Hello,

We build blast rooms for steelwork firms, and we want an overhead gantry blasting robot to go into them. Men in suits do this work now, and they tire and miss places. We expect to fit twelve robots a year. It needs eight driven axes: bridge, trolley, mast turn, telescope, shoulder, elbow, head and nozzle.

Our standard room is 5.81 m wide between reinforced concrete walls, 11 m long and 7.0 m high. The floor must stay free for the work. We need at least 5.5 m of travel along the room, 3.4 m across and 1.8 m up and down, with a full turn of the mast and an arm that reaches 1.6 m from it. It must blast faces from 0.3 m to 3 m above the floor. Bridge, trolley and telescope should each manage 200 mm/s. The whole installation may weigh 7 t.

The blast pot feeds a 2 inch hose, 62 mm outside, at up to 11 bar. The nozzle has a 40 mm barrel and takes a 1.5 inch hose, 57 mm outside. Allow 15 kg for nozzle and hose and 450 N of recoil, for steady blasting in any pose. We would like a place for a second such nozzle, and to run both later.

The air is full of rebounding grit, so electrical parts must be IP65. Supply is 400 V three-phase, with 13.25 kW for the motors; the control cabinet stands outside the room. Our fitters service the overhead gear where it hangs, so allow 1,500 N for a man with tools.

We assume you have the usual special-machinery shop and suppliers: casting, plastics and rubber moulding, machining, forging, sheet work, gear cutting, welding, heat treatment and painting.

Regards

# The design

**What the room and the jet ask for**

The worst arm pose is level, with the jet pointing straight up, so that recoil and weight add. The worst bridge position has the trolley hard against one side. Grit settles on every upper surface and flies at every lower one. Twelve machines a year do not justify moulds or dies, so the steelwork is sawn, laser-cut, machined and welded.

**Decisions**

1. **Runways on the walls.** Columns would take floor, so six brackets carry two runways 5.4 m apart. I estimate 27 kN on the worst bracket, 205 mm from the wall. Each upper anchor then pulls 27 × 0.205 / (2 × 0.29) = 9.5 kN, on a 20 mm anchor set 170 mm deep. Its resistance isn't shown: the buyer must still give the walls' thickness and concrete grade, and the anchors have to be worked out for them.

2. **Two girders, with the mast between them.** Beside a single girder the mast would hang at least 465 mm off centre (half a girder plus half the slewing ring). With about 2.1 t of trolley and mast that is 9.6 kN·m of twist. Between two 200 × 250 × 16 boxes the load is shared: 10.3 kN at mid-span bends each girder 1.4 mm.

3. **Guide one rail only.** Rollers on both sides of the right rail guide the bridge. The left wheels float and accept 5 mm of span error either way.

4. **Racks with their teeth down.** Friction wheels could slip on grit and let the two ends of the bridge run out of step. Module 4 racks hang under shimmed strips, so grit falls out of the teeth.

5. **Three nested mast tubes.** One moving tube with the same 628 mm of guidance would stand at 6.72 m when raised 1.8 m. Buffers, head and hoist add 0.45 m, which passes the 7.0 m ceiling. Tubes of 380, 320 and 210 mm square keep the outer tube's top at 6.0 m, and ropes and cables run inside. Acetal pads guide them; at full stroke the arm's weight and a level recoil together make about 3.3 kN·m, which puts 3.3 / 0.628 = 5.3 kN on two 50 mm pads, about 1.4 MPa.

6. **A rope hoist.** The moving weight always exceeds the upward recoil, so the drive only has to pull. Two 8 mm ropes share the load. Reeving ropes hold the middle stage at half travel.

7. **Forks on through shafts.** A one-sided joint would twist the arm. At shoulder and elbow a hollow reducer drives a splined shaft, and a fork is clamped to each end. At the 4.0 kN·m peak each 50 mm shoulder end carries 2.0 kN·m, or 81 MPa in shear; the shaft's two clamping sets hold 2 × 2.4 kN·m.

8. **Materials.** The main weldments are S355; most sheet guards and the walkway's deck frame and railings are S235. Wheels and joint shafts are 42CrMo4. Flexible shields are natural rubber; wipers and gaskets are NBR.

**Eight axes: need against drive**

Arm weights are my estimates.

- Bridge: 0.9 kN rolling plus 0.45 kN recoil; rated 4 kN from two 1.5 kW motors, 63:1.
- Trolley: 0.4 + 0.45 kN; rated 2.5 kN from 1 kW.
- Mast turn: 450 N × 1.89 m = 0.85 kN·m; rated 2.5 kN·m from 1.5 kW, 960:1 in all, on a four-point slewing ring.
- Telescope: (450 kg + half of 230 kg) × 9.81 + 450 N = 6.0 kN, plus about 1 kN of friction at the pads; rated 8 kN from 3 kW. The drum brake holds 800 N·m against 600.
- Shoulder: 450 × 1.85 + 15 × 9.81 × 1.85 + 1,400 for the arm = 2.5 kN·m; rated 2.45, peak 4.0.
- Elbow: 450 × 1.05 + 15 × 9.81 × 1.05 + 375 = 1.0 kN·m; rated 0.95, peak 1.5.
- Head: (450 + 147) N × 0.131 m = 78 N·m, plus a little for its own weight; rated 250.
- Nozzle: 450 × 0.062 + 147 × 0.12 = 46 N·m; rated 70.

**Getting air, grit and current to a turning arm**

- The blast hose climbs to the right end of the bridge, crosses on acetal rollers and is towed by the trolley. It drops beside the mast to a coupling at the side of the upper arm.
- Four 18 mm trunks hang in festoons along the wall and the bridge. A hanging conduit loop takes half a turn of the mast either way.
- Arm cables loop inside the mast, then follow a conduit on each side of the arm.
- A breather passes the air that the telescope displaces, so it is not drawn past the wipers.

**Making**

- Sawn: runways, girders, mast tubes, arm boxes, railings. The mast tubes are formed to order and straightened, with the seam dressed flush.
- Laser-cut: cheeks, forks, covers, brackets. Guards are also folded.
- Turned: wheels, axles, shafts, hubs, guide pads. The nozzle shaft's seal land is hardened and ground.
- Milled: nozzle bracket and clamps, and both slewing ring seats after welding.
- Bought: motors, reducers, racks, slewing ring, bearings, seals, brake, sensors, enclosures, hoses, gratings, gates.

**Assembly and service**

1. Anchor the brackets and set the runways; slotted seats set the span.
2. Build the end carriages with drives, set them on the rails, lay the racks over the pinions and shim the mesh.
3. Bolt on the girders with the walkway, screw the gates to its railing, then lower in the trolley, and fit and shim its rack.
4. Hang the outer tube, push in the other stages from below, and fit pads, wipers, hoist and ropes.
5. Build the arm round its reducers, bolt each link to its forks, and tighten the clamping sets last.
6. Pull the cables, then fit hoses and nozzle.

Fitters work from the walkway on the bridge, which has no ladder and is reached from a lifting platform through a gate in its outer railing; the hoist motor and the bridge motors lie beyond its reach and need the platform too. Split wipers come off sideways, and two hand holes reach the rope ends.

**Check against the brief**

- Eight axes, twelve a year: met.
- Free floor: met for the structure, missed in a strip about 0.8 m wide along the right wall, where the blast hose lies and hangs to give the bridge its slack. The hose must hang in loops from a track along the right wall instead; loop depth, bend radius and clearance have to be worked out.
- Travel: met, 6.1 m, 3.8 m and 2.0 m.
- Full turn of the mast: met for drive and cables; the hanging blast hose is to be tested over the whole 360°.
- Reach: met, 1.83 m from the mast's axis to the nozzle's.
- Faces from 0.3 to 3 m: met on reach, with the shoulder moving from 1.54 to 3.54 m. Clearance of the hanging hoses beside tall work is to be tested.
- Speed: met, 300, 250 and 260 mm/s.
- Room: met, 5.81 m wide, about 9.6 m long and 6.4 m high. The width is wall to wall, and the slotted seats take 8.5 mm of error either way at each wall, so the walls are to be measured first.
- Mass: not shown yet. The model is marked 6.1 t, but my piece-by-piece sum is nearer 6.4 t, and the larger reducers, hose track and harness line come on top. The sum has to be redone with them against the 7 t, and the first one is to be weighed.
- 11 bar: met; couplings, hoses and nozzle are all ordered for 12.
- Hose and nozzle sizes: met, 62, 57 and 40 mm.
- Steady blasting in any pose: missed. With the arm level and the jet upward, shoulder and elbow run a few per cent over their continuous ratings, though inside their peaks. Both joints need larger reducers, rated continuously for the two-nozzle loads below plus their own added weight; housing, upper arm, forks, hoist and drum brake must then be worked out again. Until then the controller allows that pose for eight minutes in ten. With the jet off for the other two, the elbow's cubic mean load is ∛(0.8 × 1.055³ + 0.2 × 0.56³) = 0.99 of its rating, and the shoulder's is lower.
- Second nozzle: the place is provided; running both is missed. The level arm would need about 3.5 kN·m at the shoulder and 1.55 at the elbow, whose peak is 1.5. The larger reducers are to cover this too.
- IP65: met for motors and enclosures. The neck flange is open beside the flats of the mast tube, so grit can reach the trolley's inside; the slewing ring is sealed. Cover plates for these gaps aren't in the model yet and must be added.
- 400 V, 13.25 kW: met, 2 × 1.5 + 1 + 1.5 + 3 + 2 + 1 + 1 + 0.75 = 13.25 kW.
- Control cabinet outside the room: met; its cables end in a supply box on the wall.
- Fitter, 1,500 N: met for the load; the weakest piece is the walkway's end hanger, which sees about 1,500 × 1.15 × 504 / 5,660 = 154 MPa in S355. The railing stands the usual 1,100 mm above the grating, since one of 810 mm would be 290 mm short, and its knee rail leaves 480 mm above and below. The toe rail ends only 60 mm above the grating, where 100 mm is usual, so a taller one must replace it. Two self-closing leaves shut the 570 mm way in from the platform; the right one is ordered with hinges of the other hand, since with like hinges it would open outward, over the drop. A third shuts the right end, where the 575 mm between deck and runway leaves a platform no room. His safety is still missed on the other side: the girder and its track stand only 550 mm above the grating, and the hose chute beside the end gate 640 mm, so he must wear a harness. The steel lines over the runways cannot hold it, being 0.28 m above the grating and 2.8 m from the walkway's middle; it needs a line along the walkway, with a tether too short to let him over an edge. The line's height, its anchors and the tether's length have to be worked out.

The model below still has the hose on the floor, the present reducers, and a walkway with a low toe rail and no line for the harness. All of these hold up its release: the walkway because a man could fall, the other two because the brief insists on them. So do the open gaps at the neck flange, and the wall anchors and the mass until they are worked out.

design.py (build123d, millimetres) builds the pieces and their assembly, and ends with product, the parts list, where each made piece names the folder of its shop programs. Its other words: bodies: what moves as one, the first standing still; joins: how the copies of a body hold; joints: a tree, each at 0 in the pose drawn; stops: copies that meet at the end of a range; couples: gears, screws, belts and cables; cables: drawn only; order: each copy with the way it comes from, and how far; show: about six seconds of the product at work; stands: false if it is held, hung or bolted down; mounted: what a wall, door or bench holds; yearly: how many are made in a year; spec: the ratings, loads, sizes and flows of such a product; drives: what moves each axis; tools: tool points with their payload. Part 1 of 5:

FILE: design.py
"""Overhead gantry blasting robot with eight axes: bridge, trolley, mast turn, telescope, shoulder, elbow, head and nozzle."""

from contextlib import contextmanager
from math import acos, cos, degrees, pi, radians, sin, tan

from build123d import *


# ---------------------------------------------------------------- sizes
MAST_X = -555  # the trolley, from the middle of the bridge
MAST_TURN = -46
ARM_DIP, FOREARM_DIP, HEAD_ROLL, NOZZLE_SWING = 48, 13.5, -50, 19

# Screws, keys and bearings
CLEAR = {5: 5.5, 6: 6.6, 8: 9, 10: 11, 12: 13.5, 16: 17.5, 20: 22}  # ISO 273 medium
PITCH = {5: 0.8, 6: 1, 8: 1.25, 10: 1.5, 12: 1.75, 16: 2, 20: 2.5, 33: 2}
HEX_HEAD = {6: (10, 4), 8: (13, 5.3), 10: (16, 6.4), 12: (18, 7.5), 16: (24, 10), 20: (30, 12.5)}
SOCKET = {5: (8.5, 4), 6: (10, 5), 8: (13, 6), 10: (16, 8), 12: (18, 10)}  # head, key
SUNK = 2.24  # ISO 10642 head, in diameters
KEY = {25: (8, 7, 4), 50: (14, 9, 5.5)}  # DIN 6885: width, height, depth in the shaft
SPLINES, SPLINE_TIP, SPLINE_GRIP = 8, 0.1, 0.03  # clear at the tips; the arm's shafts are tight on the flanks, which centre them
SPLINE = {62: (56, 10), 50: (46, 9), 40: (36, 7)}  # ISO 14: minor diameter and width
SPLINE_ROOT = {62: (25.7, 8), 50: (21.1, 6)}  # milled as flats: height and width
SLIP = 0.03  # what comes off a shaft that slides into an H7 bore
PRESS = 0.03  # what comes off the seat of a bearing's outer ring
SHORT = 0.5  # a shaft ends this far inside its hub, so that the end screw clamps
SHIM, PAD_SHIM = 1, 2  # nominal; each is chosen at assembly to suit the tube or weldment
WHEEL_BEARING, DRUM_BEARING = (40, 80, 18), (50, 90, 20)  # ISO 15: 6208 and 6210

# Runways
SPAN = 5400
RUNWAY_W, RUNWAY_H, RUNWAY_WALL, RUNWAY_L = 180, 260, 10, 4200
RUNWAY_Z, RUNWAY_JOINT = 4060, 2250
RUNWAY_TOP = RUNWAY_Z + RUNWAY_H
BRACKET_PITCH, SEAT_T, SEAT_BOLTS = 4040, 10, (45, 125)
FLANGE_BOLT, FLANGE_BOLT_HEAD = (10, 20), (15, 9.2, 22.3, 1.5)  # DIN 6921: thread, length; flats, height, flange, its edge. The flange bridges the slot
STUB_W, STUB_H, STUB_L, STUB_IN = 200, 150, 270, 80
WALL_PLATE_T, ANCHORS, ANCHOR_L = 15, (130, 130), 185
RAIL_W, RAIL_H = 30, 50
STOP_T, BUFFER_D, BUFFER_H, BUFFER_UP = 25, 75, 50, 105
WIRE_X, WIRE_Z = 115, 4720
MODULE, RACK_TEETH, RACK_W = 4, 167, 40
RACK_L = RACK_TEETH * MODULE * pi
RACK_HOLES, RACK_PITCH_LINE = [(k * 560, 0) for k in (-1.5, -0.5, 0.5, 1.5)], RACK_W - MODULE
# The racks hang teeth down under a strip, so that grit falls out of them; shims under the strip set the mesh
STRIP_L, STRIP_W, STRIP_H, STRIP_EDGE, STRIP_REACH, RACK_BRACKET_T = 4190, 90, 15, 22, 48, 20
STRIP_SCREWS = [(600 * k, STRIP_REACH) for k in range(-3, 4)]
RACK_SCREWS = [(k * RACK_L + x, y) for k in (-0.5, 0.5) for x, y in RACK_HOLES]

# Bridge
CARRIAGE_W, CARRIAGE_H, CARRIAGE_L, CARRIAGE_Z = 150, 200, 1120, 4510
CARRIAGE_END, CHEEK_T, CHEEK_TOP = 1100, 12, 4640
WHEEL_D, WHEEL_W, WHEEL_Y, AXLE_D = 200, 48, 900, 40
WHEEL_Z = RUNWAY_TOP + RAIL_H + WHEEL_D / 2
ROLLER_D, ROLLER_H, ROLLER_PLAY = 35, 22, 1.5
BRIDGE_TEETH, TROLLEY_TEETH, PINION_W, PINION_Y, PINION_Z = 30, 25, 38, 700, 4445
BRIDGE_RACK_Z = PINION_Z + MODULE * BRIDGE_TEETH / 2 + RACK_PITCH_LINE
PAD_T, PAD_L, PAD_BOLTS = 20, 320, (45, 130)
GIRDER_W, GIRDER_H, GIRDER_WALL, GIRDER_L, GIRDER_Y = 200, 250, 16, 5560, 845
GIRDER_Z = CHEEK_TOP + 2 * PAD_T
GIRDER_TOP, GIRDER_OUT = GIRDER_Z + GIRDER_H, GIRDER_Y + GIRDER_W / 2
TRACK_Y, WEB_W, WEB_H, TRACK_W, TRACK_T = 885, 30, 45, 80, 15  # T-rail of the trolley
TRACK_TOP = GIRDER_TOP + WEB_H + TRACK_T
RACK_BLOCK_H = 25
WRAP_R, WRAP_LEG, WRAP_T, WRAP_L = 135, 160, 3, 410
FLAPS, FLAP_SCREWS = (-250, 100), [(-45, 125), (45, 125)]  # rubber flaps, from the axle of the near wheel
BAR, BAR_L, BAR_UP, BAR_HOLES = 20, 430, 140, [65 + 80 * k for k in range(5)]

# Walkway
BAY, BAYS, WALK_X = 810, 5, -25
POSTS_X = [WALK_X + BAY * (k - BAYS / 2) for k in range(BAYS + 1)]
HANGER_W, HANGER_D, HANGER_WALL, HANGER_L, HANGER_Z = 60, 40, 8, 600, 4300
JOIST_W, JOIST_H, JOIST_WALL, JOIST_L, DECK_Z = 50, 60, 5, 465, 4410
GRATING_SEAT_W, GRATING_SEAT_T = 70, 10  # each grating bears on 34 mm at both ends
DECK_Y = -GIRDER_OUT - HANGER_D
RAILING_Y = DECK_Y - JOIST_L - JOIST_W / 2
EDGE_BEAM_L, RAILING, POST_L, KNEE_Z, TOE_Z, LOOP_L = 4350, 40, 1090, 5000, 4480, 60
EDGE_BEAM_H, JOISTS_X = JOIST_H + GRATING_SEAT_T, [WALK_X - (EDGE_BEAM_L - JOIST_W) / 2, *POSTS_X]
POST_SOCKET_L, POST_SOCKET_WALL, POST_WALL, POST_SCREW_UP, STUB_POST_L = 130, 4, 5, 35, 200
POST_Y = RAILING_Y - (JOIST_W - RAILING) / 2 + POST_SOCKET_WALL  # a screw draws each post against the outer wall of its socket
GRATING_L, GRATING_END_L, GRATING_W, GRATING_H, CLIP = 808, 130, 424, 30, (9, 135)
CABINET, CABINET_X, CABINET_Y, CABINET_Z, CABINET_BOLTS = (640, 760, 250), -2100, -1235, 5060, (220, 320)
RAILING_FROM, APRON_Y = CABINET_X + CABINET[0] / 2 + 30, RAILING_Y - 26  # the railing ends beside the cabinet, whose door opens into the room, under the apron
SPOOL_L, SPOOL_Z, SPOOL_PIN, SPOOL_POST_T = 120, 5075, 20, 10
CHUTE = [(1850, 5040), (2170, 4960), (2235, 4500)]  # rollers that turn the hose down at the end of the bridge

# Festoons
WALL_TRACK_X, WALL_TRACK_Z, WALL_TRACK = -2595, 5960, (-2300, 7150)
WALL_CARRIERS, WALL_ANCHOR_Y, LEAD_Y, TOW_Y = [6300, 4450, 2600], 7050, 1170, -1300
BRIDGE_TRACK_Y, BRIDGE_TRACK_Z, BRIDGE_TRACK = 1200, 5940, (-2470, 2200)
BRIDGE_CARRIERS, BRIDGE_ANCHOR_X, TOW_X = [-2050, -1760, -1150], -2400, 100
FESTOON_POSTS_X, C_RAIL, RAIL_CLIP, SADDLE_DROP, SADDLE_R, LOOP_DROP = (-2170, 1310), 40, 8, 130, 58, 900
TRACK_ARM_WALL, TOW_CAP_T, TOW_BUSH = 5, 10, (24, 5)  # bush: hole, flange

# Overtravel sensors trip on a cam 100 mm before the buffers
SENSOR, SENSOR_SCREWS, SENSOR_GAP, CAM, CAM_LEAD = (44, 60, 30), [(-15, 0), (15, 0)], 10, (150, 30, 15), 25
BRIDGE_SENSOR_Y, TROLLEY_SENSOR, VANE_L, VANE_Z = 110, (400, 4760), 110, 4700
VANE_GAP, VANE_BORE, VANE_SINK = 7, 18, 11  # the screw's head lies under the face that the sensor sees

# Trolley
FLOOR_Z, FLOOR_T = 4650, 20
FLOOR_TOP = FLOOR_Z + FLOOR_T
FLOOR = [(-680, -640), (690, -640), (690, 640), (-560, 640), (-560, 215), (-680, 40)]
SIDE_Y, SIDE_T, SIDE_TOP, END_WALL_X, END_WALL_T, END_WALL_H = 620, 12, 5200, (-550, 680), 10, 230
BEAM_X, BEAM_W, BEAM_H = 630, 100, 120
FORK_GAP, TROLLEY_CHEEK = 90, 108
TROLLEY_WHEEL_Z = TRACK_TOP + WHEEL_D / 2
TROLLEY_RACK_Z = GIRDER_TOP + RACK_BLOCK_H + PAD_SHIM
TROLLEY_PINION_Z = TROLLEY_RACK_Z - RACK_PITCH_LINE - MODULE * TROLLEY_TEETH / 2
DRIVE_X, DRIVE_PLATE_Y = -120, -655
TRAY_L, TRAY_W, TRAY_H, TRAY_BAR, TRAY_T = 980, 840, 70, 20, 3
JUNCTION, JUNCTION_X, JUNCTION_Z = (680, 200, 170), 145, 5225
JUNCTION_BOLTS = [(x, -65) for x in (-280, 0, 280)]
SKIRT_HOLES = [k * 280 for k in range(-2, 3)]
HOSE_AT = (-625, 190)  # where the blast hose drops past the floor

# Slewing ring
RING_MODULE, RING_TEETH, SLEW_TEETH = 5, 144, 18
RING_BORE, RING_BALLS, RING_H, RING_STEP = 540, 608, 46, 10
INNER_PCD, OUTER_PCD, RING_BOLTS = 570, 640, 16
SLEW_X = RING_MODULE * (RING_TEETH + SLEW_TEETH) / 2
NECK_FLANGE_D, NECK_FLANGE_T, NECK_FLANGE_BORE = 680, 22, 521
REGISTER, REGISTER_PLAY, RACE_GAP = 3, 0.1, 0.2  # both seats are faced after welding, and a step on each centres its race
RING_TOP = FLOOR_Z + REGISTER
NECK_FLANGE_Z = RING_TOP - RING_H - RING_STEP - NECK_FLANGE_T

# Telescope: side of each square tube, and its lower and upper end. The tubes are formed to order, straightened, with the seam dressed flush
# Run right out, the middle stage is still guided over 628 mm and the lower over 788, so that they sink under their weight up to a friction of 0.44
NECK, NECK_Z, NECK_TOP = 380, 4160, 6000
MID, MID_Z, MID_TOP = 320, 3225, 5150
LOW, LOW_Z, LOW_TOP = 210, 2328, 4375
MAST_WALL, LOW_WALL, STAGE_UP, STAGE_DOWN, PAD_PLAY = 10, 8, 750, 250, 0.4
COLLAR_T, COLLAR_RIM, BAND_T, LOWER_BAND_T, WIPER_T, WIPER_FRAME_T = 10, 28, 10, 4, 5, 6
HOUSING, HOUSING_BOLTS, HOUSING_UP, PUCK_D, PUCK_SEAT = (90, 100, 22), (32, 37), 62, 50, 8
NECK_PADS, MID_PADS = 115, 80  # pad housings, from the middle of a face
SLIDER, SLIDER_BORE, SLIDER_HOLES, SLIDER_DOWN, MID_SLIDERS, LOW_SLIDERS = (56, 90), 15, 25, 50, 105, 60
SLIDER_WEB, SLEEVE_D, SLEEVE_L = 8, 11, 9  # a steel sleeve takes the load of each screw
DOG, DOG_HOLES, PEG_D, PEG_CLEAR = (50, 70), 18, 44, 4.5  # stop blocks, the stop peg, and its distance from the middle tube
PORT, PORT_COVER, PORT_COVER_T, PORT_SCREWS, PORT_DOWN = (130, 70), (180, 104), 3, (78, 42), 56  # hand holes at the rope ends
SHEAVE_D, SHEAVE_Z, ROPE_U = 110, 3420, 128  # reeving of the middle stage
MAST_HEAD_T, HEAD_LUG, HEAD_LUG_L, LOW_CAP_T = 20, 25, 40, 25
HEAD_BOLTS = ((NECK + HEAD_LUG) / 2, 147)  # the lugs pass through the slewing ring
DRUM_D, DRUM_L, DRUM_UP, ROPE_D, HOIST_Y, BEARING_Y = 200, 176, 170, 8, 181, -112
# The ropes wind outward toward their eyes, so that the fleet angle stays under 1.5 degrees; three turns remain with the mast run out
ROPE_Y, ROPE_PITCH, ROPE_TURNS, TAIL_Y, TAIL_ANGLE = 68, 8.4, 4, 16, 110
ROPE_CLAMPS, ROPE_CLAMP_Y, ROPE_CLAMP_H, ROPE_SQUEEZE = [(-1, 20), (1, 45), (-1, 70), (1, 95)], 5, 16, 0.8  # two on each rope: side and angle
HOOD_HALF, HOOD_T, UPRIGHT_T = 126, 2, 10
BRAKE_D, BRAKE_L, BRAKE_HUB = 310, 115, 70
EYE = {10: (25, 45, 45, 17), 16: (35, 63, 62, 27)}  # DIN 580: collar and eye, outside, height, thread
MAST_BUFFER_Y, CABLE_U, RANGER_AT = 140, 62, (120, 25)
BUFFER_SEAT_H, ROPE_SLOT = 50, (44, 190, 12)  # the buffers hang below the rope eyes, and the slot passes the thimbles
BREATHER, BREATHER_THREAD, BREATHER_DOWN = (116, 110, 25), (33, 16), 150  # outside, height, bore; ISO 261 M33 x 2 and its length
COMB_AT, COMB_SCREWS = (110, -200), [(-48, 0), (48, 0)]  # the clamp where cables come up over the edge of the mast head
COMB = {"brake": (-36, 8), "sensor": (-23, 6), "shoulder": (-8, 12), "arm": (13, 18), "hoist": (34, 14)}  # place and diameter
# A hanging loop of conduit takes these cables round the neck as it turns; its two ends face each other in the middle of the range
SLEW_CONDUIT_D, SLEW_BRACKET, SLEW_BRACKET_SCREWS, SLEW_BRACKET_Z = 62, (110, 30, 80), [(-43, 0), (43, 0)], 5760
LOOP_POST_X, LOOP_POST_Z, LOOP_POST_T = 290, 5600, 12

# Shoulder housing
FOOT, FOOT_T, FOOT_BOLT, TOP_PLATE_T = 280, 15, 123, 20
HOUSING_TOP = LOW_Z - FOOT_T - TOP_PLATE_T
SHOULDER_U, SHOULDER_Z, HOUSING_Z, GUARD_TOP = 42, 2037, 1906, 2195
HOUSING_BACK, HOUSING_FRONT, HOUSING_NOSE, HOUSING_W, HOUSING_T = -235, 120, 150, 180, 10
GUARD_SCREWS = [(114, 1985), (114, 2095)]
CONDUIT_AT, CONDUIT_D = (-165, 2240), 42
HATCH_Z, HATCH, HATCH_WINDOW, HATCH_SCREWS = 2120, (150, 320, 8), (100, 270, 12), [(x, y) for x in (-62, 62) for y in (-145, 0, 145)]

# Arm, along each link from its own joint
UPPER_ARM, ARM_W, ARM_H, ARM_WALL, ARM_DROP, ARM_FROM, ARM_TO = 800, 180, 200, 6, 5, 285, 896
FOREARM_H, FOREARM_WALL, FOREARM_FROM, FOREARM_TO, WRIST_T = 150, 6, 170, 610, 12
FORK_PAD_T, SHOULDER_FORK_T, ELBOW_FORK_T = 10, 15, 12
FORK_Y, HUB_Y = ARM_W / 2 + FORK_PAD_T, ARM_W / 2 + 2
# Cone clamping sets lock the forks on the plain ends of the shafts, without play and at whatever angle and width the link gives them
SHOULDER_HUB, ELBOW_HUB = (80, 110, 44), (65, 90, 38)  # bore, outside, length
SHOULDER_SET, ELBOW_SET = (10, 8), (8, 6)  # screws of a clamping set: number and thread
SHOULDER_SEAL, ELBOW_SEAL, NOZZLE_SEAL = (50, 72, 8), (40, 62, 8), (30, 47, 7)  # DIN 3760: shaft, outside, width
COLLAR_WALL, COLLAR_PILOT, COLLAR_LIP, COLLAR_GRIP = 4, 4, 7, 0.06  # the collars centre the reducers and carry the seals
SHOULDER_BOLTS = [(x, z) for x in (312, 430) for z in (50, -70)]
ELBOW_BOLTS = [(x, z) for x in (200, 302) for z in (50, -50)]
WRIST_BOLTS = (71, 56)
COVER_L, COVER_W, COVER_T, GASKET_T, ARM_COVER_X, FOREARM_COVER_X = 368, 146, 6, 1.6, 496, 400
GASKET_SHEET = 2  # squeezed by a fifth
COVER_SCREWS = [(66 * (k - 2.5), y) for k in range(6) for y in (-57, 57)] + [(-165, 0), (165, 0)]
WINDOW = (300, 90)
PIPE_X, PIPE_Z, PIPE_L, PIPE_HOLE, PIPE_FOOT_T = 365, 8, 200, 22, 18
PIPE_SADDLE = 6  # how deep the pipe lies in its foot
PIPE_D, PIPE_BORE, CONDUIT_LAP = 33.7, 28.5, 32  # 1 inch pipe, which fills the conduit's bore
PIPE_Y = FORK_Y + SHOULDER_FORK_T + PIPE_FOOT_T - PIPE_SADDLE + PIPE_D / 2
INLET_X, INLET_L, INLET_SLOPE = 268, 100, 30
COUPLING_AT, COUPLING_TILT = (385, -185, -112), 26
HEAD_FROM, HEAD_TO, HEAD_KNEE, HEAD_W, HEAD_SIDE_T = 655, 1060, 918, 160, 6
HEAD_FACE, HEAD_BACK, HEAD_TIP, HEAD_RIM_T, HEAD_REAR_T = -63, 80, 45, 8, 12
HEAD_SCREWS = [(712 + 66 * k, z) for k in range(6) for z in (-65, 65)] + [(680, 0), (1048, 0)]
HEAD_COVER_Y = HEAD_FACE - GASKET_T - COVER_T
NOZZLE_X, NOZZLE_PITCH, NOZZLE_UP, NOZZLE_D, NOZZLE_BORE, NOZZLE_TIP = 990, 124, 48, 40, 19, 103
SEAL_FLANGE_T, BRACKET_GAP, BRACKET_T, BRACKET_HUB, CLAMP_BOLT, CLAMP_GAP = 10, 2, 45, 30, 29, 2
TAIL_HOSE_D, MAIN_HOSE_D = 57, 62
COUPLING_L, COUPLING_T, COUPLING_WALL, HOSE_SEATS = 95, 24, 6, (-10, 30)  # each hose goes into its socket as far as the seat
HOSE_HOLE = MAIN_HOSE_D + 2 * COUPLING_WALL + 2
SUPPLY_AT, CLAW_D, CLAW_L = (2800, 950), 96, 110  # the blast pot's hose joins here, on the floor

# Servo motors: flange, spigot, shaft, shaft length, half the bolt square, bolt, length
LARGE, SMALL = (130, 110, 24, 50, 51, 8), (80, 70, 19, 35, 32, 6)
BRIDGE_MOTOR, TROLLEY_MOTOR, SHOULDER_MOTOR, HOIST_MOTOR = (*LARGE, 205), (*LARGE, 180), (*LARGE, 230), (*LARGE, 280)
ARM_MOTOR, NOZZLE_MOTOR = (*SMALL, 185), (*SMALL, 160)
MOTOR_FLANGE_T = 10
# Reducers
PLANET_L, PLANET_SHAFT, PLANET_SPIGOT, PLANET_FLANGE_T, PLANET_BOLTS = 170, 70, 100, 13, (88, 45)
PLANET_FLANGE, PLANET_SPLINE, PINION_OUT = (210, 140), 40, PLANET_SHAFT - PINION_W / 2
BRIDGE_RACK_X, TROLLEY_RACK_Y = CARRIAGE_W / 2 + PINION_OUT, DRIVE_PLATE_Y - PINION_OUT
WRIST_SEAL = (75, 90, 8)  # DIN 3760 form AS, in a narrow stock size: shaft, outside, width
ROLL_L, ROLL_OFFSET, ROLL_CASE_PCD, ROLL_OUT_PCD, ROLL_PILOT, ROLL_BORE = 150, 38, 108, 60, 44, 24
ROLL_SPIGOT, ROLL_SPIGOT_L, SEAL_LEAD_IN = WRIST_SEAL[1], WRIST_T - WRIST_SEAL[2], 1  # one bore in the wrist plate centres the reducer and carries the seal
# Right-angle units: reach to the motor, nose, two flanks, width, wheel, bore, sleeve, its length, input offset, side bolt, its places
SHOULDER_UNIT = (150, 120, -120, 142, 158, 200, 62, 80, 158, 42, 12, [(102, 122), (-62, 122), (102, -88), (-92, -88)])
HOIST_UNIT = (150, 110, -110, 110, 138, 170, 50, 70, 138, 0, 12, [(x, y) for x in (-85, 85) for y in (-85, 85)])
ELBOW_UNIT = (135, 96, -87, 87, 166, 164, 50, 68, 166, 0, 12, [(x, y) for x in (-60, 60) for y in (-60, 60)])
NOZZLE_UNIT = (90, 44, -44, 44, 84, 82, 25, 36, 84, 0, 6, [(x, y) for x in (-31, 31) for y in (-31, 31)])

X, Y, Z = Vector(1, 0, 0), Vector(0, 1, 0), Vector(0, 0, 1)
SIDES = (-1, 1)
BASE = (Align.CENTER, Align.CENTER, Align.MIN)
CENTRE = [(0, 0)]


# ---------------------------------------------------------------- patterns and features
def four(x, y, cx=0, cy=0):
    return [(cx + i * x, cy + j * y) for i in SIDES for j in SIDES]


def circle_of(pcd, count, start=0):
    return [(pcd / 2 * cos(radians(start + 360 * k / count)), pcd / 2 * sin(radians(start + 360 * k / count))) for k in range(count)]


def border(x, y, count):
    """Evenly spaced points round a rectangle, count to a side."""
    steps = [2 * k / (count - 1) - 1 for k in range(count)]
    return [(i * x, j * y) for i in steps for j in steps if abs(i) == 1 or abs(j) == 1]


def rect(w, h, r=0, at=(0, 0)):
    with BuildSketch(mode=Mode.PRIVATE) as sketch:
        with Locations(at):
            RectangleRounded(w, h, r) if r else Rectangle(w, h)
    return sketch.sketch


def disc(d, at=(0, 0)):
    with BuildSketch(mode=Mode.PRIVATE) as sketch:
        with Locations(at):
            Circle(d / 2)
    return sketch.sketch


def outline(*corners):
    """A polygon; a third number at a corner is its radius."""
    points = [c[:2] for c in corners]
    if sum(a[0] * b[1] - a[1] * b[0] for a, b in zip(points, points[1:] + points[:1])) < 0:
        points.reverse()
    with BuildSketch(mode=Mode.PRIVATE) as sketch:
        Polygon(*points, align=None)
        for x, y, r in [c for c in corners if len(c) == 3]:
            fillet(sketch.vertices().sort_by_distance((x, y, 0))[0], r)
    return sketch.sketch


def face(origin, normal=Z, x=None):
    return Plane(origin, x_dir=x if x is not None else (Y if abs(Vector(normal).X) > 0.5 else X), z_dir=normal)


def pad(sketch, height, z=0, plane=Plane.XY):
    extrude(plane.offset(z) * sketch, height, dir=plane.z_dir)


def pocket(sketch, height, z=0, plane=Plane.XY):
    extrude(plane.offset(z) * sketch, height, dir=plane.z_dir, mode=Mode.SUBTRACT)


def drill(plane, d, points, depth, sink=0):
    """Holes into the face that the plane lies on; sink is the diameter of a 90 degree countersink."""
    with Locations(*[plane * Pos(x, y) for x, y in points]):
        Cylinder(d / 2, depth, align=(Align.CENTER, Align.CENTER, Align.MAX), mode=Mode.SUBTRACT)
        if sink:
            Cone(d / 2, sink / 2, (sink - d) / 2, align=(Align.CENTER, Align.CENTER, Align.MAX), mode=Mode.SUBTRACT)


def spin(*profile, mode=Mode.ADD):
    """Revolves (radius, z) points about Z."""
    revolve(Plane.XZ * outline(*profile), Axis.Z, mode=mode)


def keyway_top(bore):
    return bore / 2 + KEY[bore][1] - KEY[bore][2] + 0.3


def keyway(bore, length, z=0):
    """DIN 6885 keyway through a hub, toward +X."""
    top = keyway_top(bore)
    pocket(rect(top, KEY[bore][0], at=(top / 2, 0)), length, z)


def spline_ways(d, length, z=0):
    """ISO 14 ways through a hub that is bored to the minor diameter."""
    for k in range(SPLINES // 2):
        pocket(rect(d + 2 * SPLINE_TIP, SPLINE[d][1]), length, z, Plane.XY.rotated((0, 0, 360 * k / SPLINES)))


def plate(sketch, t, *holes, windows=()):
    """A flat piece on z = 0; each set of holes is (diameter, points) or (diameter, points, countersink)."""
    with BuildPart() as part:
        pad(sketch, t)
        for window in windows:
            pocket(window, t)
        for d, points, *sink in holes:
            drill(Plane.XY.offset(t), d, points, t, *sink)
    return part.part


def box_tube(w, h, wall, length, corner=2):
    """Hollow section along Z; its corner radius is in wall thicknesses."""
    with BuildPart(mode=Mode.PRIVATE) as part:
        pad(rect(w, h, corner * wall), length)
        pocket(rect(w - 2 * wall, h - 2 * wall, (corner - 1) * wall), length)
    return part.part


def turned(*profile):
    with BuildPart() as part:
        spin(*profile)
    return part.part


def ring(bore, d, length, edge=0.5):
    a, b = bore / 2, d / 2
    return [(a + edge, 0), (b - edge, 0), (b, edge), (b, length - edge), (b - edge, length), (a + edge, length), (a, length - edge), (a, edge)]


def folded(path, t, radius, width):
    """Sheet along Z whose inner face follows the path, which turns to the left."""
    with BuildPart(mode=Mode.PRIVATE) as part:
        points = [Vector(p) for p in path]
        outs = [(b - a).normalized().cross(Z) for a, b in zip(points, points[1:])]
        mitres = [outs[0], *[(a + b) / (1 + a.dot(b)) for a, b in zip(outs, outs[1:])], outs[-1]]
        bent = range(1, len(points) - 1)
        inner = [(p.X, p.Y, radius)[: 2 + (k in bent)] for k, p in enumerate(points)]
        outer = [(p.X + t * m.X, p.Y + t * m.Y, radius + t)[: 2 + (k in bent)] for k, (p, m) in enumerate(zip(points, mitres))]
        pad(outline(*outer, *inner[::-1]), width)
    return part.part


def gear(module, teeth, backlash=0.4):
    """Outline of a 20 degree spur gear with a tooth on +X."""
    r = module * teeth / 2
    base, root, tip = r * cos(radians(20)), r - 1.25 * module, r + module
    involute = lambda at: tan(acos(base / at)) - acos(base / at)
    half = lambda at: (pi * module / 2 - backlash) / (2 * r) + involute(r) - involute(max(at, base))
    point = lambda at, k, side: (at * cos(2 * pi * k / teeth + side * half(at)), at * sin(2 * pi * k / teeth + side * half(at)))
    foot, edges = max(base, root), []
    for k in range(teeth):
        for side in SIDES:
            edges.append(Edge.make_three_point_arc(*[point(at, k, side) for at in (foot, r, tip)]))
            if foot > root:
                edges.append(Edge.make_line(point(root, k, side), point(foot, k, side)))
        edges += [Edge.make_line(point(tip, k, -1), point(tip, k, 1)), Edge.make_line(point(root, k, 1), point(root, k + 1, -1))]
    return Face(Wire(edges))


def flanks(side, z=0):
    """The four faces of a square tube, front first; on each, x runs across and y up."""
    return [face(n * side / 2 + Z * z, n, Z.cross(n)) for n in (X, Y, -X, -Y)]


# ---------------------------------------------------------------- runways
def make_wall_plate():
    return plate(rect(320, 320, 10), WALL_PLATE_T, (CLEAR[20], four(*ANCHORS)))


def make_bracket_stub():
    return box_tube(STUB_W, STUB_H, 8, STUB_L)


def make_bracket_cap():
    return plate(rect(STUB_W - 8, STUB_H - 8, 12), 6, (7, [(0, -55)]))


def make_bracket_seat():
    return plate(rect(2 * STUB_IN, 300, 8), SEAT_T, windows=[rect(27, CLEAR[10], 5, at) for at in four(*SEAT_BOLTS)])  # the slots set the span


def make_runway_beam():
    x, y = SEAT_BOLTS
    with BuildPart() as beam:
        add(box_tube(RUNWAY_W, RUNWAY_H, RUNWAY_WALL, RUNWAY_L))
        drill(Plane.XZ.offset(RUNWAY_H / 2), 10, [(-x, y), (x, y), *four(x, y, 0, BRACKET_PITCH)], RUNWAY_WALL)
    return beam.part


def make_runway_rail():
    return plate(rect(RAIL_W, RAIL_H), RUNWAY_L)


def make_rack_bracket():
    """It stands on the wall side of the beam; x is from the rail's middle and y from the beam's top."""
    root, seat, top = RUNWAY_W / 2, BRIDGE_RACK_X + STRIP_REACH, BRIDGE_RACK_Z - PAD_SHIM - RUNWAY_TOP
    shape = outline((root, -150), (seat + 24, -60, 30), (seat + 24, top), (seat - 20, top), (seat - 20, top - 20), (seat - 6, top - 45), (seat - 6, 0, 30), (root, -30))
    with BuildPart() as bracket:
        pad(shape, RACK_BRACKET_T)
        drill(face((seat, top, RACK_BRACKET_T / 2), Y), 10, CENTRE, 22)
    return bracket.part


def make_rack_shim():
    return plate(rect(RACK_BRACKET_T, 40), PAD_SHIM, (CLEAR[10], CENTRE))


def make_runway_end_stop():
    """The tow mast passes over its inner shoulder."""
    return plate(outline((-90, 0), (90, 0), (140, 300), (140, 720), (70, 970), (30, 970), (-90, 480)), STOP_T, (17, [(WIRE_X, WIRE_Z - RUNWAY_Z)]))


def make_track_wall_plate():
    return plate(rect(160, 80, 8), WALL_PLATE_T, (CLEAR[12], [(-55, 0), (55, 0)]))


def track_arm(length):
    with BuildPart() as arm:
        add(box_tube(RAILING, RAILING, TRACK_ARM_WALL, length))
        for way, d in ((-Y, CLEAR[8]), (Y, 15)):  # the screw's head goes through the upper wall
            drill(face(way * RAILING / 2 + Z * (length - C_RAIL), way), d, CENTRE, TRACK_ARM_WALL)
    return arm.part


def make_track_wall_arm():
    return track_arm(SPAN / 2 - STUB_IN + STUB_L + WALL_TRACK_X + C_RAIL)


# ---------------------------------------------------------------- bridge
def make_carriage_tube():
    return box_tube(CARRIAGE_W, CARRIAGE_H, 12, CARRIAGE_L, 1.5)


def cheek_outline():
    """About the wheel's axle."""
    end, top = CARRIAGE_END - CHEEK_T - WHEEL_Y, CHEEK_TOP - WHEEL_Z
    return outline((-420, -40), (-330, -130), (100, -130), (end, -100), (end, top), (-220, top), (-420, 120))


def make_carriage_cheek():
    return plate(cheek_outline(), CHEEK_T, (AXLE_D, CENTRE))


def make_idler_cheek():
    return plate(cheek_outline(), CHEEK_T, (AXLE_D, CENTRE), (8, [(at + x, y) for at in FLAPS for x, y in FLAP_SCREWS]))


def make_wheel_flap():
    return plate(rect(130, 265, 6, (0, 12)), 5, (CLEAR[8], FLAP_SCREWS))


GEARBOX_AT = (PINION_Y - WHEEL_Y, PINION_Z - WHEEL_Z)


def make_drive_cheek():
    return plate(cheek_outline(), CHEEK_T, (AXLE_D, CENTRE), (PLANET_SPIGOT, [GEARBOX_AT]), (12, four(*PLANET_BOLTS, *GEARBOX_AT)))


def make_window_cheek():
    """The gearbox goes in through it and is bolted to the outer cheek."""
    return plate(cheek_outline(), CHEEK_T, (AXLE_D, CENTRE), windows=[rect(PLANET_FLANGE[0] + 6, PLANET_FLANGE[1] + 6, 18, GEARBOX_AT)])


def make_carriage_pad():
    return plate(rect(CARRIAGE_W + CHEEK_T, PAD_L, 6), PAD_T, (20, four(*PAD_BOLTS)))


def make_girder_pad():
    return plate(rect(CARRIAGE_W + CHEEK_T, PAD_L, 6), PAD_T, (CLEAR[20], four(*PAD_BOLTS)))


def buffer_plate(w, h):
    """Closes a wheel box; y = 0 is the top of the rail."""
    return plate(rect(w, h - 20, at=(0, h / 2 + 10)), CHEEK_T, (12, [(0, BUFFER_UP)]), (8, [(-22, 45), (22, 45)]))


def make_carriage_end():
    return buffer_plate(CARRIAGE_W + CHEEK_T, CHEEK_TOP - RUNWAY_TOP - RAIL_H)


def make_rail_sweeper():
    return plate(outline((-20, 2), (20, 2), (38, 25), (38, 62), (-38, 62), (-38, 25)), 8, (CLEAR[8], [(-22, 45), (22, 45)]))


def make_guide_lug():
    reach = CARRIAGE_W / 2 - RAIL_W / 2 - ROLLER_D / 2 - ROLLER_PLAY
    return plate(outline((-24, -28, 12), (reach, -28), (reach, 28), (-24, 28, 12)), 15, (CLEAR[16], CENTRE))  # the roller is set in the wide hole


def make_travel_wheel():
    _, seat, w = WHEEL_BEARING
    r, s, floor = WHEEL_D / 2, (seat - PRESS) / 2, WHEEL_W / 2 - w
    clip = floor + 2 * w  # DIN 472 groove for 80 mm
    return turned((35, 0), (r - 2, 0), (r, 2), (r, WHEEL_W - 2), (r - 2, WHEEL_W), (s + 0.5, WHEEL_W), (s, WHEEL_W - 0.5), (s, clip + 2.65), (41.75, clip + 2.65), (41.75, clip), (s, clip), (s, floor), (35, floor))


def axle(gap):
    r, length = (AXLE_D - SLIP) / 2, gap + 2 * CHEEK_T - SHORT
    with BuildPart() as pin:
        spin((0, -6), (25, -6), (26, -5), (26, 0), (r, 0), (r, length - 1), (r - 1, length), (0, length))
        drill(Plane.XY.offset(length), 12, CENTRE, 24)
    return pin.part


def make_bridge_axle():
    return axle(CARRIAGE_W)


def make_trolley_axle():
    return axle(FORK_GAP)


def make_bridge_spacer():
    return turned(*ring(AXLE_D + 0.4, 50, CARRIAGE_W / 2 - WHEEL_BEARING[2] - SHORT))


def make_trolley_spacer():
    return turned(*ring(AXLE_D + 0.4, 50, FORK_GAP / 2 - WHEEL_BEARING[2] - SHORT))


def make_end_washer():
    return plate(disc(58), 6, (CLEAR[12], CENTRE))


def make_girder():
    return box_tube(GIRDER_W, GIRDER_H, GIRDER_WALL, GIRDER_L, 1.5)


def make_girder_cap():
    return plate(rect(GIRDER_W - GIRDER_WALL, GIRDER_H - GIRDER_WALL, 18), 6, (7, [(0, -100)]))


def make_track_web():
    return plate(rect(WEB_W, WEB_H), SPAN)


def make_track_head():
    return plate(rect(TRACK_W, TRACK_T), SPAN)


def make_rack_strip():
    return plate(rect(STRIP_L, STRIP_W, at=(0, STRIP_W / 2 - STRIP_EDGE)), STRIP_H, (CLEAR[10], RACK_SCREWS + STRIP_SCREWS))


def make_rack_block():
    return plate(rect(30, 70, at=(0, 15)), RACK_BLOCK_H, (10, CENTRE))


def make_trolley_stop():
    return plate(outline((-110, 0), (35, 0), (50, 60), (40, 205, 30), (-40, 205, 30)), STOP_T)


def cover_bar(length):
    with BuildPart() as bar:
        pad(rect(BAR, BAR), length)
        drill(Plane.YZ.offset(BAR / 2), 6, [(0, at - BAR_L + length) for at in BAR_HOLES], BAR)
        drill(Plane.XY.offset(length), 8, CENTRE, 20)
    return bar.part


def make_cover_bar():
    return cover_bar(BAR_L)


def make_lower_cover_bar():
    return cover_bar(WRAP_L)  # it ends with the wrap, clear of the runway


def make_drive_wrap():
    with BuildPart() as wrap:
        with BuildSketch():
            Circle(WRAP_R + WRAP_T)
            Circle(WRAP_R, mode=Mode.SUBTRACT)
            Rectangle(4 * WRAP_R, 2 * WRAP_R, align=(Align.CENTER, Align.MIN), mode=Mode.SUBTRACT)
            with Locations(*[(s * (WRAP_R + WRAP_T / 2), WRAP_LEG / 2) for s in SIDES]):
                Rectangle(WRAP_T, WRAP_LEG)
        extrude(amount=WRAP_L)
        for n, up in ((X, BAR_UP), (-X, BAR_UP), (-Y, 0)):
            drill(face(n * (WRAP_R + WRAP_T) + Y * up, n, Z), CLEAR[6], [(at - BAR_L + WRAP_L, 0) for at in BAR_HOLES], 2 * WRAP_T)
    return wrap.part


BARS = [(-WRAP_R + BAR / 2, BAR_UP), (WRAP_R - BAR / 2, BAR_UP), (0, -WRAP_R + BAR / 2 + 0.4)]


def make_drive_cover_end():
    return plate(rect(2 * WRAP_R + 20, WRAP_R + WRAP_LEG + 20, 25, (0, (WRAP_LEG - WRAP_R) / 2 + 5)), 3, (CLEAR[8], BARS))


def make_hanger():
    return plate(rect(HANGER_W, HANGER_D, at=(0, HANGER_D / 2)), HANGER_L, windows=[rect(HANGER_W - 2 * HANGER_WALL, HANGER_D, at=(0, HANGER_D / 2 + HANGER_WALL))])


def make_joist():
    return box_tube(JOIST_W, JOIST_H, JOIST_WALL, JOIST_L)


def make_grating_seat():
    return plate(rect(GRATING_SEAT_W, GRATING_W + 16), GRATING_SEAT_T, (6, [(s * CLIP[0], s * CLIP[1]) for s in SIDES]))


def make_edge_beam():
    return box_tube(JOIST_W, EDGE_BEAM_H, JOIST_WALL, EDGE_BEAM_L)


def post(side, wall, length, hole, corner=2):
    with BuildPart() as tube:
        add(box_tube(side, side, wall, length, corner))
        drill(Plane.XZ.offset(side / 2), hole, [(0, POST_SCREW_UP)], wall)
    return tube.part


def make_post_socket():
    return post(JOIST_W, POST_SOCKET_WALL, POST_SOCKET_L, CLEAR[6], 1.5)


def make_railing_post():
    return post(RAILING, POST_WALL, POST_L, 6)


def make_stub_post():
    return post(RAILING, POST_WALL, STUB_POST_L, 6)


TOP_RAIL_L, LONG_LOOP_L = 2 * (BAY + LOOP_L) + 3 * RAILING, POSTS_X[1] - RAILING_FROM - 1.5 * RAILING


def make_top_rail():
    return box_tube(RAILING, RAILING, 3, TOP_RAIL_L)


def make_short_top_rail():
    return box_tube(RAILING, RAILING, 3, LONG_LOOP_L + BAY + LOOP_L + 3 * RAILING)


def make_toe_rail():
    return box_tube(RAILING, RAILING, 3, BAY - JOIST_W)


def make_long_loop_rail():
    return box_tube(RAILING, RAILING, 3, LONG_LOOP_L)


def make_bay_rail():
    return box_tube(RAILING, RAILING, 3, BAY - RAILING)


def make_loop_rail():
    return box_tube(RAILING, RAILING, 3, LOOP_L)


LOOP_END_L = DECK_Z + POST_L - KNEE_Z + RAILING / 2
GATE_SCREWS = [(-RAILING / 2, -90), (-RAILING / 2, -460)]  # from the leaf's side of the gate post, and from the railing's top


def make_loop_end():
    return box_tube(RAILING, RAILING, 3, LOOP_END_L)


def make_gate_post():
    with BuildPart() as tube:
        add(box_tube(RAILING, RAILING, POST_WALL, LOOP_END_L))
        drill(Plane.XZ.offset(RAILING / 2), 6, [(0, LOOP_END_L + RAILING + y) for _, y in GATE_SCREWS], POST_WALL)
    return tube.part


def make_grating_clip():
    return plate(rect(50, 40, 4), 3, (CLEAR[6], CENTRE))


def make_cabinet_bar():
    return plate(rect(50, 700, 5), 8, (CLEAR[10], [(0, s * CABINET_BOLTS[1]) for s in SIDES]))


def make_cabinet_arm():
    tip = CABINET_Y + 8 + GIRDER_OUT
    return plate(outline((0, 90), (0, 220), (tip, 420), (tip, 100)), 10)  # from the girder's lower edge


APRON_W, APRON_DROP, APRON_TOP, APRON_SCREWS = 690, 860, 275, [(x, 175) for x in (-260, 0, 260)]
APRON_BARS, APRON_STUDS, APRON_FLAP, APRON_FLAP_X = (50, 795), (-320, -20, 270), (370, 285), -160  # bars, down from the top, and their screws, from the middle
APRON_FOLD = [(APRON_TOP, 0), (0, 0), (0, -APRON_DROP)], WRAP_T, 30


def make_cabinet_apron():
    with BuildPart() as apron:
        add(folded(*APRON_FOLD, APRON_W))
        drill(face((0, WRAP_T, APRON_W / 2), Y, Z), CLEAR[8], APRON_SCREWS, WRAP_T)
        for down, studs in zip(APRON_BARS, (APRON_STUDS[::2], APRON_STUDS)):
            drill(face((-WRAP_T, -down, APRON_W / 2), -X, Z), CLEAR[8], [(x, 0) for x in studs], WRAP_T)
    return apron.part


def make_apron_bar():
    return plate(rect(APRON_W - 20, 25), 8, (8, [(x, 0) for x in APRON_STUDS]))


def make_apron_flap():
    up = APRON_FLAP[1] / 2 + APRON_BARS[1] - APRON_DROP
    return plate(rect(*APRON_FLAP, 10, (APRON_FLAP_X, up)), WRAP_T, (CLEAR[8], [(x, 0) for x in APRON_STUDS[:2]]))


def make_spool_post():
    return plate(rect(50, 290, 6, (0, -115)), SPOOL_POST_T, (CLEAR[10], CENTRE))


def make_spool_keeper():
    return plate(rect(40, 125, 6, (0, 42)), SPOOL_POST_T, (CLEAR[10], CENTRE))


def make_chute_plate():
    return plate(outline((1800, 5080, 20), (1800, 5000, 20), (1960, 4780), (2190, 4455, 20), (2290, 4455, 20), (2300, 4800), (2200, 5080, 40)), SPOOL_POST_T, (CLEAR[10], CHUTE))


def make_hose_spool():
    b, half = SPOOL_PIN / 2 + 0.25, SPOOL_L / 2
    return turned((b, 0), (55, 0), (55, 12), (30, half - 12), (30, half + 12), (55, SPOOL_L - 12), (55, SPOOL_L), (b, SPOOL_L))


def make_spool_pin():
    with BuildPart() as pin:
        pad(disc(SPOOL_PIN), SPOOL_L + 1)
        drill(Plane.XY.offset(SPOOL_L + 1), 10, CENTRE, 20)
        drill(face((0, 0, 0), -Z), 10, CENTRE, 20)
    return pin.part


FESTOON_POST_Y, FESTOON_POST_Z = GIRDER_OUT + CHEEK_T, GIRDER_Z + 60


def make_festoon_foot():
    return plate(rect(70, 160, 6), CHEEK_T)


def make_festoon_post():
    return box_tube(RAILING, RAILING, TRACK_ARM_WALL, BRIDGE_TRACK_Z + C_RAIL / 2 + RAIL_CLIP + RAILING - FESTOON_POST_Z)


def make_festoon_arm():
    return track_arm(BRIDGE_TRACK_Y - FESTOON_POST_Y - RAILING + C_RAIL)


TOW, TOW_Z, TOW_DROP = 70, 4740, 175
TOW_UNDER, TOW_SCREWS = TOW_DROP + TOW_BUSH[1] + TOW_CAP_T, [(0, -20), (0, 20)]


def make_tow_arm():
    return box_tube(TOW, TOW, 4, -TOW_Y - TOW / 2 - GIRDER_OUT)


TOW_WRAP_Z, TOW_WRAP_L, TOW_WRAP_SCREWS = 4790, 880, [(0, 40 + 160 * k) for k in range(6)]
TOW_WRAP_FOLD = [(-TOW / 2, 25), (-TOW / 2, -95), (TOW / 2, -95), (TOW / 2, 25)], WRAP_T, 25


def make_tow_mast():
    with BuildPart() as mast:
        add(box_tube(TOW, TOW, 4, WALL_TRACK_Z - TOW_UNDER - TOW_Z + TOW / 2))
        for flank in flanks(TOW, TOW_WRAP_Z - TOW_Z + TOW / 2)[::2]:
            drill(flank, 6, TOW_WRAP_SCREWS, 4)
    return mast.part


def make_tow_wrap():
    """It shields the trunks that come down the tow mast."""
    with BuildPart() as wrap:
        add(folded(*TOW_WRAP_FOLD, TOW_WRAP_L))
        for flank in flanks(TOW + 2 * WRAP_T)[::2]:
            drill(flank, CLEAR[6], TOW_WRAP_SCREWS, WRAP_T)
    return wrap.part


def make_tow_cap():
    return plate(rect(156, 90, 6, (-52, 0)), TOW_CAP_T, (TOW_BUSH[0], TOW_SCREWS))


TOW_AHEAD = 90  # the carrier, from the tow mast


def make_tow_bar():
    return box_tube(RAILING, RAILING, 4, LEAD_Y - TOW_Y - TOW)


def make_switch_bracket():
    return plate(rect(110, 150, 8, (0, 75)), 8, (5, [(-15, 105), (15, 105)]))


def sensor_bracket(length):
    return plate(rect(60, length, at=(0, (SENSOR[1] - length) / 2)), 8, (CLEAR[5], SENSOR_SCREWS))


TROLLEY_SENSOR_Y = GIRDER_Y - GIRDER_W / 2 - CAM[2] - SENSOR_GAP


def make_bridge_sensor_bracket():
    return sensor_bracket(150)


def make_trolley_sensor_bracket():
    return sensor_bracket(TROLLEY_SENSOR_Y - SIDE_Y - SIDE_T)


def make_overtravel_cam():
    return plate(rect(*CAM[:2], 4), CAM[2])


def make_turn_vane():
    with BuildPart() as vane:
        pad(disc(40), VANE_L)
        drill(Plane.XY.offset(VANE_L), CLEAR[10], CENTRE, VANE_L)
        drill(Plane.XY.offset(VANE_L), VANE_BORE, CENTRE, VANE_SINK)
    return vane.part


# ---------------------------------------------------------------- trolley
RACE_SEAT_D, RACE_PILOT_D = RING_BALLS - 2 * RACE_GAP + REGISTER_PLAY, RING_BALLS - REGISTER_PLAY


def make_trolley_floor():
    top = Plane.XY.offset(FLOOR_T)
    with BuildPart() as floor:
        pad(outline(*FLOOR), FLOOR_T)
        pocket(disc(RACE_SEAT_D), REGISTER)
        drill(top, RING_BORE, CENTRE, FLOOR_T)
        drill(top, CLEAR[12], circle_of(INNER_PCD, RING_BOLTS), FLOOR_T)
        drill(top, PLANET_SPIGOT, [(SLEW_X, 0)], FLOOR_T)
        drill(top, 12, four(*PLANET_BOLTS[::-1], SLEW_X), FLOOR_T)
    return floor.part


def make_trolley_side():
    h, left, right = SIDE_TOP - FLOOR_TOP, END_WALL_X[0], END_WALL_X[1] + END_WALL_T
    shape = outline((left, 0), (right, 0), (right, h), (-BEAM_X - BEAM_W / 2, h), (-BEAM_X - BEAM_W / 2, h - 60), (left, END_WALL_H))
    bolts = [(JUNCTION_X + x, JUNCTION_Z + y - FLOOR_TOP) for x, y in JUNCTION_BOLTS]
    return plate(shape, SIDE_T, (CLEAR[10], bolts), windows=[rect(250, 200, 20, (DRIVE_X, TROLLEY_PINION_Z - FLOOR_TOP))])


def make_trolley_end_wall():
    return plate(rect(2 * SIDE_Y, END_WALL_H, at=(0, END_WALL_H / 2)), END_WALL_T, (8, [(y, 60) for y in SKIRT_HOLES]))


def make_trolley_skirt():
    return plate(rect(1280, 130, at=(0, 20)), 6, (CLEAR[8], [(y, 60) for y in SKIRT_HOLES]))


CROSS_BEAM_L = 2 * TRACK_Y + FORK_GAP + 2 * CHEEK_T
HOLD_DOWN = WHEEL_D / 2 + TRACK_T + ROLLER_D / 2 + ROLLER_PLAY  # below the axle


def make_cross_beam():
    return box_tube(BEAM_W, BEAM_H, 10, CROSS_BEAM_L, 1.5)


def trolley_cheek(*holes):
    w, top = TROLLEY_CHEEK, SIDE_TOP - TROLLEY_WHEEL_Z
    return plate(outline((-w, top), (-w, -100), (-40, -156), (40, -156), (w, -100), (w, top)), CHEEK_T, (AXLE_D, CENTRE), *holes)


def make_trolley_inner_cheek():
    return trolley_cheek()


def make_trolley_outer_cheek():
    return trolley_cheek((CLEAR[12], [(0, -HOLD_DOWN)], 12 * SUNK))


def make_trolley_end():
    return buffer_plate(FORK_GAP + CHEEK_T, SIDE_TOP - TRACK_TOP)


def make_drive_plate():
    return plate(rect(290, 190, 8), CHEEK_T, (PLANET_SPIGOT, CENTRE), (12, four(*PLANET_BOLTS)))


def make_drive_rib():
    return plate(rect(-DRIVE_PLATE_Y - SIDE_Y - SIDE_T, 170), 10)


def make_tow_blade():
    """A gooseneck that reaches over the festoon's posts and down behind its track."""
    root, tip, over, low = SIDE_Y + SIDE_T, BRIDGE_TRACK_Y + 80, BRIDGE_TRACK_Z + 90, BRIDGE_TRACK_Z - TOW_UNDER - 10
    inner = [(tip, low), (tip, over, 15), (root + 100, over, 60), (root + 100, SIDE_TOP), (root + 30, SIDE_TOP - 200)]
    return plate(outline((root, SIDE_TOP - 200), (root, over + 70, 100), (tip + 60, over + 70, 60), (tip + 60, low), *inner), SIDE_T)


def make_tow_tongue():
    return plate(rect(80, 130, 6, (0, 15)), TOW_CAP_T, (TOW_BUSH[0], TOW_SCREWS))


def make_hose_eye():
    reach = END_WALL_X[0] - HOSE_AT[0]
    return plate(outline((-52, -52, 44), (reach, -52), (reach, 52), (-52, 52, 44)), 10, (HOSE_HOLE, CENTRE))


HOSE_Y, HOSE_Z = DECK_Y - SPOOL_POST_T - SPOOL_L / 2, 5245
HOSE_ARM_X, HOSE_ARM_T, COUPLING_BOLTS = 30, 15, circle_of(100, 6, 30)


def make_hose_arm():
    """It reaches out under the junction box, and tows the hose by its coupling."""
    root = -HOSE_Y - SIDE_Y - SIDE_T
    shape = outline((-64, -62, 50), (65, -75), (170, -215, 40), (root, -235), (root, -135), (205, -135, 30), (45, 66, 50), (-64, 66, 58))
    return plate(shape, HOSE_ARM_T, (HOSE_HOLE, CENTRE), (8, COUPLING_BOLTS))


TRAY_SCREWS = border((TRAY_L - TRAY_BAR) / 2, (TRAY_W - TRAY_BAR) / 2, 4)


def tray_bar(length, places):
    with BuildPart() as bar:
        pad(rect(TRAY_BAR, TRAY_H), length, -length / 2)
        drill(Plane.XZ.offset(TRAY_H / 2), 8, [(0, at) for at in places], 20)
    return bar.part


def make_tray_long_bar():
    return tray_bar(TRAY_L, sorted({x for x, _ in TRAY_SCREWS}))


def make_tray_short_bar():
    return tray_bar(TRAY_W - 2 * TRAY_BAR, sorted({y for _, y in TRAY_SCREWS})[1:-1])


def make_tray_cover():
    return plate(rect(TRAY_L + 6, TRAY_W + 6, 6), TRAY_T, (NECK_FLANGE_D + 20, CENTRE), (CLEAR[8], TRAY_SCREWS))

def make_tray_seal():
    """It is bonded on top of the cover, and its lip runs on the rim of the neck flange."""
    return plate(disc(NECK_FLANGE_D + 70), 3, (NECK_FLANGE_D - 2, CENTRE))


# ---------------------------------------------------------------- mast
def pad_places(side, spread):
    """Pad housings on one face of a collar; the front of the upper collar has a third, which holds the stop peg."""
    return [-spread, spread] + [0] * (side == 0 and spread == NECK_PADS)


def pair(x, y, half):
    return [(x, y - half), (x, y + half)]


MID_DOG_Z = NECK_Z + HOUSING_UP + PEG_D / 2 + STAGE_DOWN + DOG[1] / 2
LOW_DOG_Z = MID_Z + HOUSING_UP + DOG[1] + STAGE_DOWN


def make_neck_tube():
    with BuildPart() as tube:
        add(box_tube(NECK, NECK, MAST_WALL, NECK_TOP - NECK_Z))
        for k, flank in enumerate(flanks(NECK, HOUSING_UP)):
            for x in pad_places(k, NECK_PADS):
                drill(flank, PUCK_D if x else PEG_D, [(x, 0)], MAST_WALL)
        drill(flanks(NECK, VANE_Z - NECK_Z)[0], 10, CENTRE, MAST_WALL)
        drill(flanks(NECK, NECK_TOP - NECK_Z - BREATHER_DOWN)[1], BREATHER_THREAD[0], CENTRE, MAST_WALL)
        drill(flanks(NECK, SLEW_BRACKET_Z - NECK_Z)[3], 8, [(COMB_AT[0] + x, y) for x, y in SLEW_BRACKET_SCREWS], MAST_WALL)
        for flank in flanks(NECK, NECK_TOP - NECK_Z - PORT_DOWN)[::2]:
            pocket(rect(*PORT, 12), MAST_WALL, -MAST_WALL, flank)
            drill(flank, 6, four(*PORT_SCREWS), MAST_WALL)
    return tube.part


def make_port_cover():
    return plate(rect(*PORT_COVER, 8), PORT_COVER_T, (CLEAR[6], four(*PORT_SCREWS)))


def make_port_gasket():
    return plate(rect(*PORT_COVER, 8), GASKET_SHEET, (CLEAR[6], four(*PORT_SCREWS)), windows=[rect(*PORT, 12)])


def make_loop_post():
    return plate(rect(SLEW_BRACKET[0], 520, 6, (0, -240)), LOOP_POST_T, (8, SLEW_BRACKET_SCREWS))


def make_middle_tube():
    with BuildPart() as tube:
        add(box_tube(MID, MID, MAST_WALL, MID_TOP - MID_Z))
        for k, flank in enumerate(flanks(MID)):
            drill(flank, PUCK_D, [(s * MID_PADS, HOUSING_UP) for s in SIDES], MAST_WALL)
            drill(flank, 8, [p for s in SIDES for p in four(*HOUSING_BOLTS, s * MID_PADS, HOUSING_UP) + pair(s * MID_SLIDERS, MID_TOP - MID_Z - SLIDER_DOWN, SLIDER_HOLES)], MAST_WALL)
            if k % 2:
                drill(flank, CLEAR[12], pair(0, HOUSING_UP, DOG_HOLES), MAST_WALL)
            else:
                drill(flank, CLEAR[10], [(s * SHEAVE_D / 2, SHEAVE_Z - MID_Z) for s in SIDES], MAST_WALL, 10 * SUNK)
    return tube.part
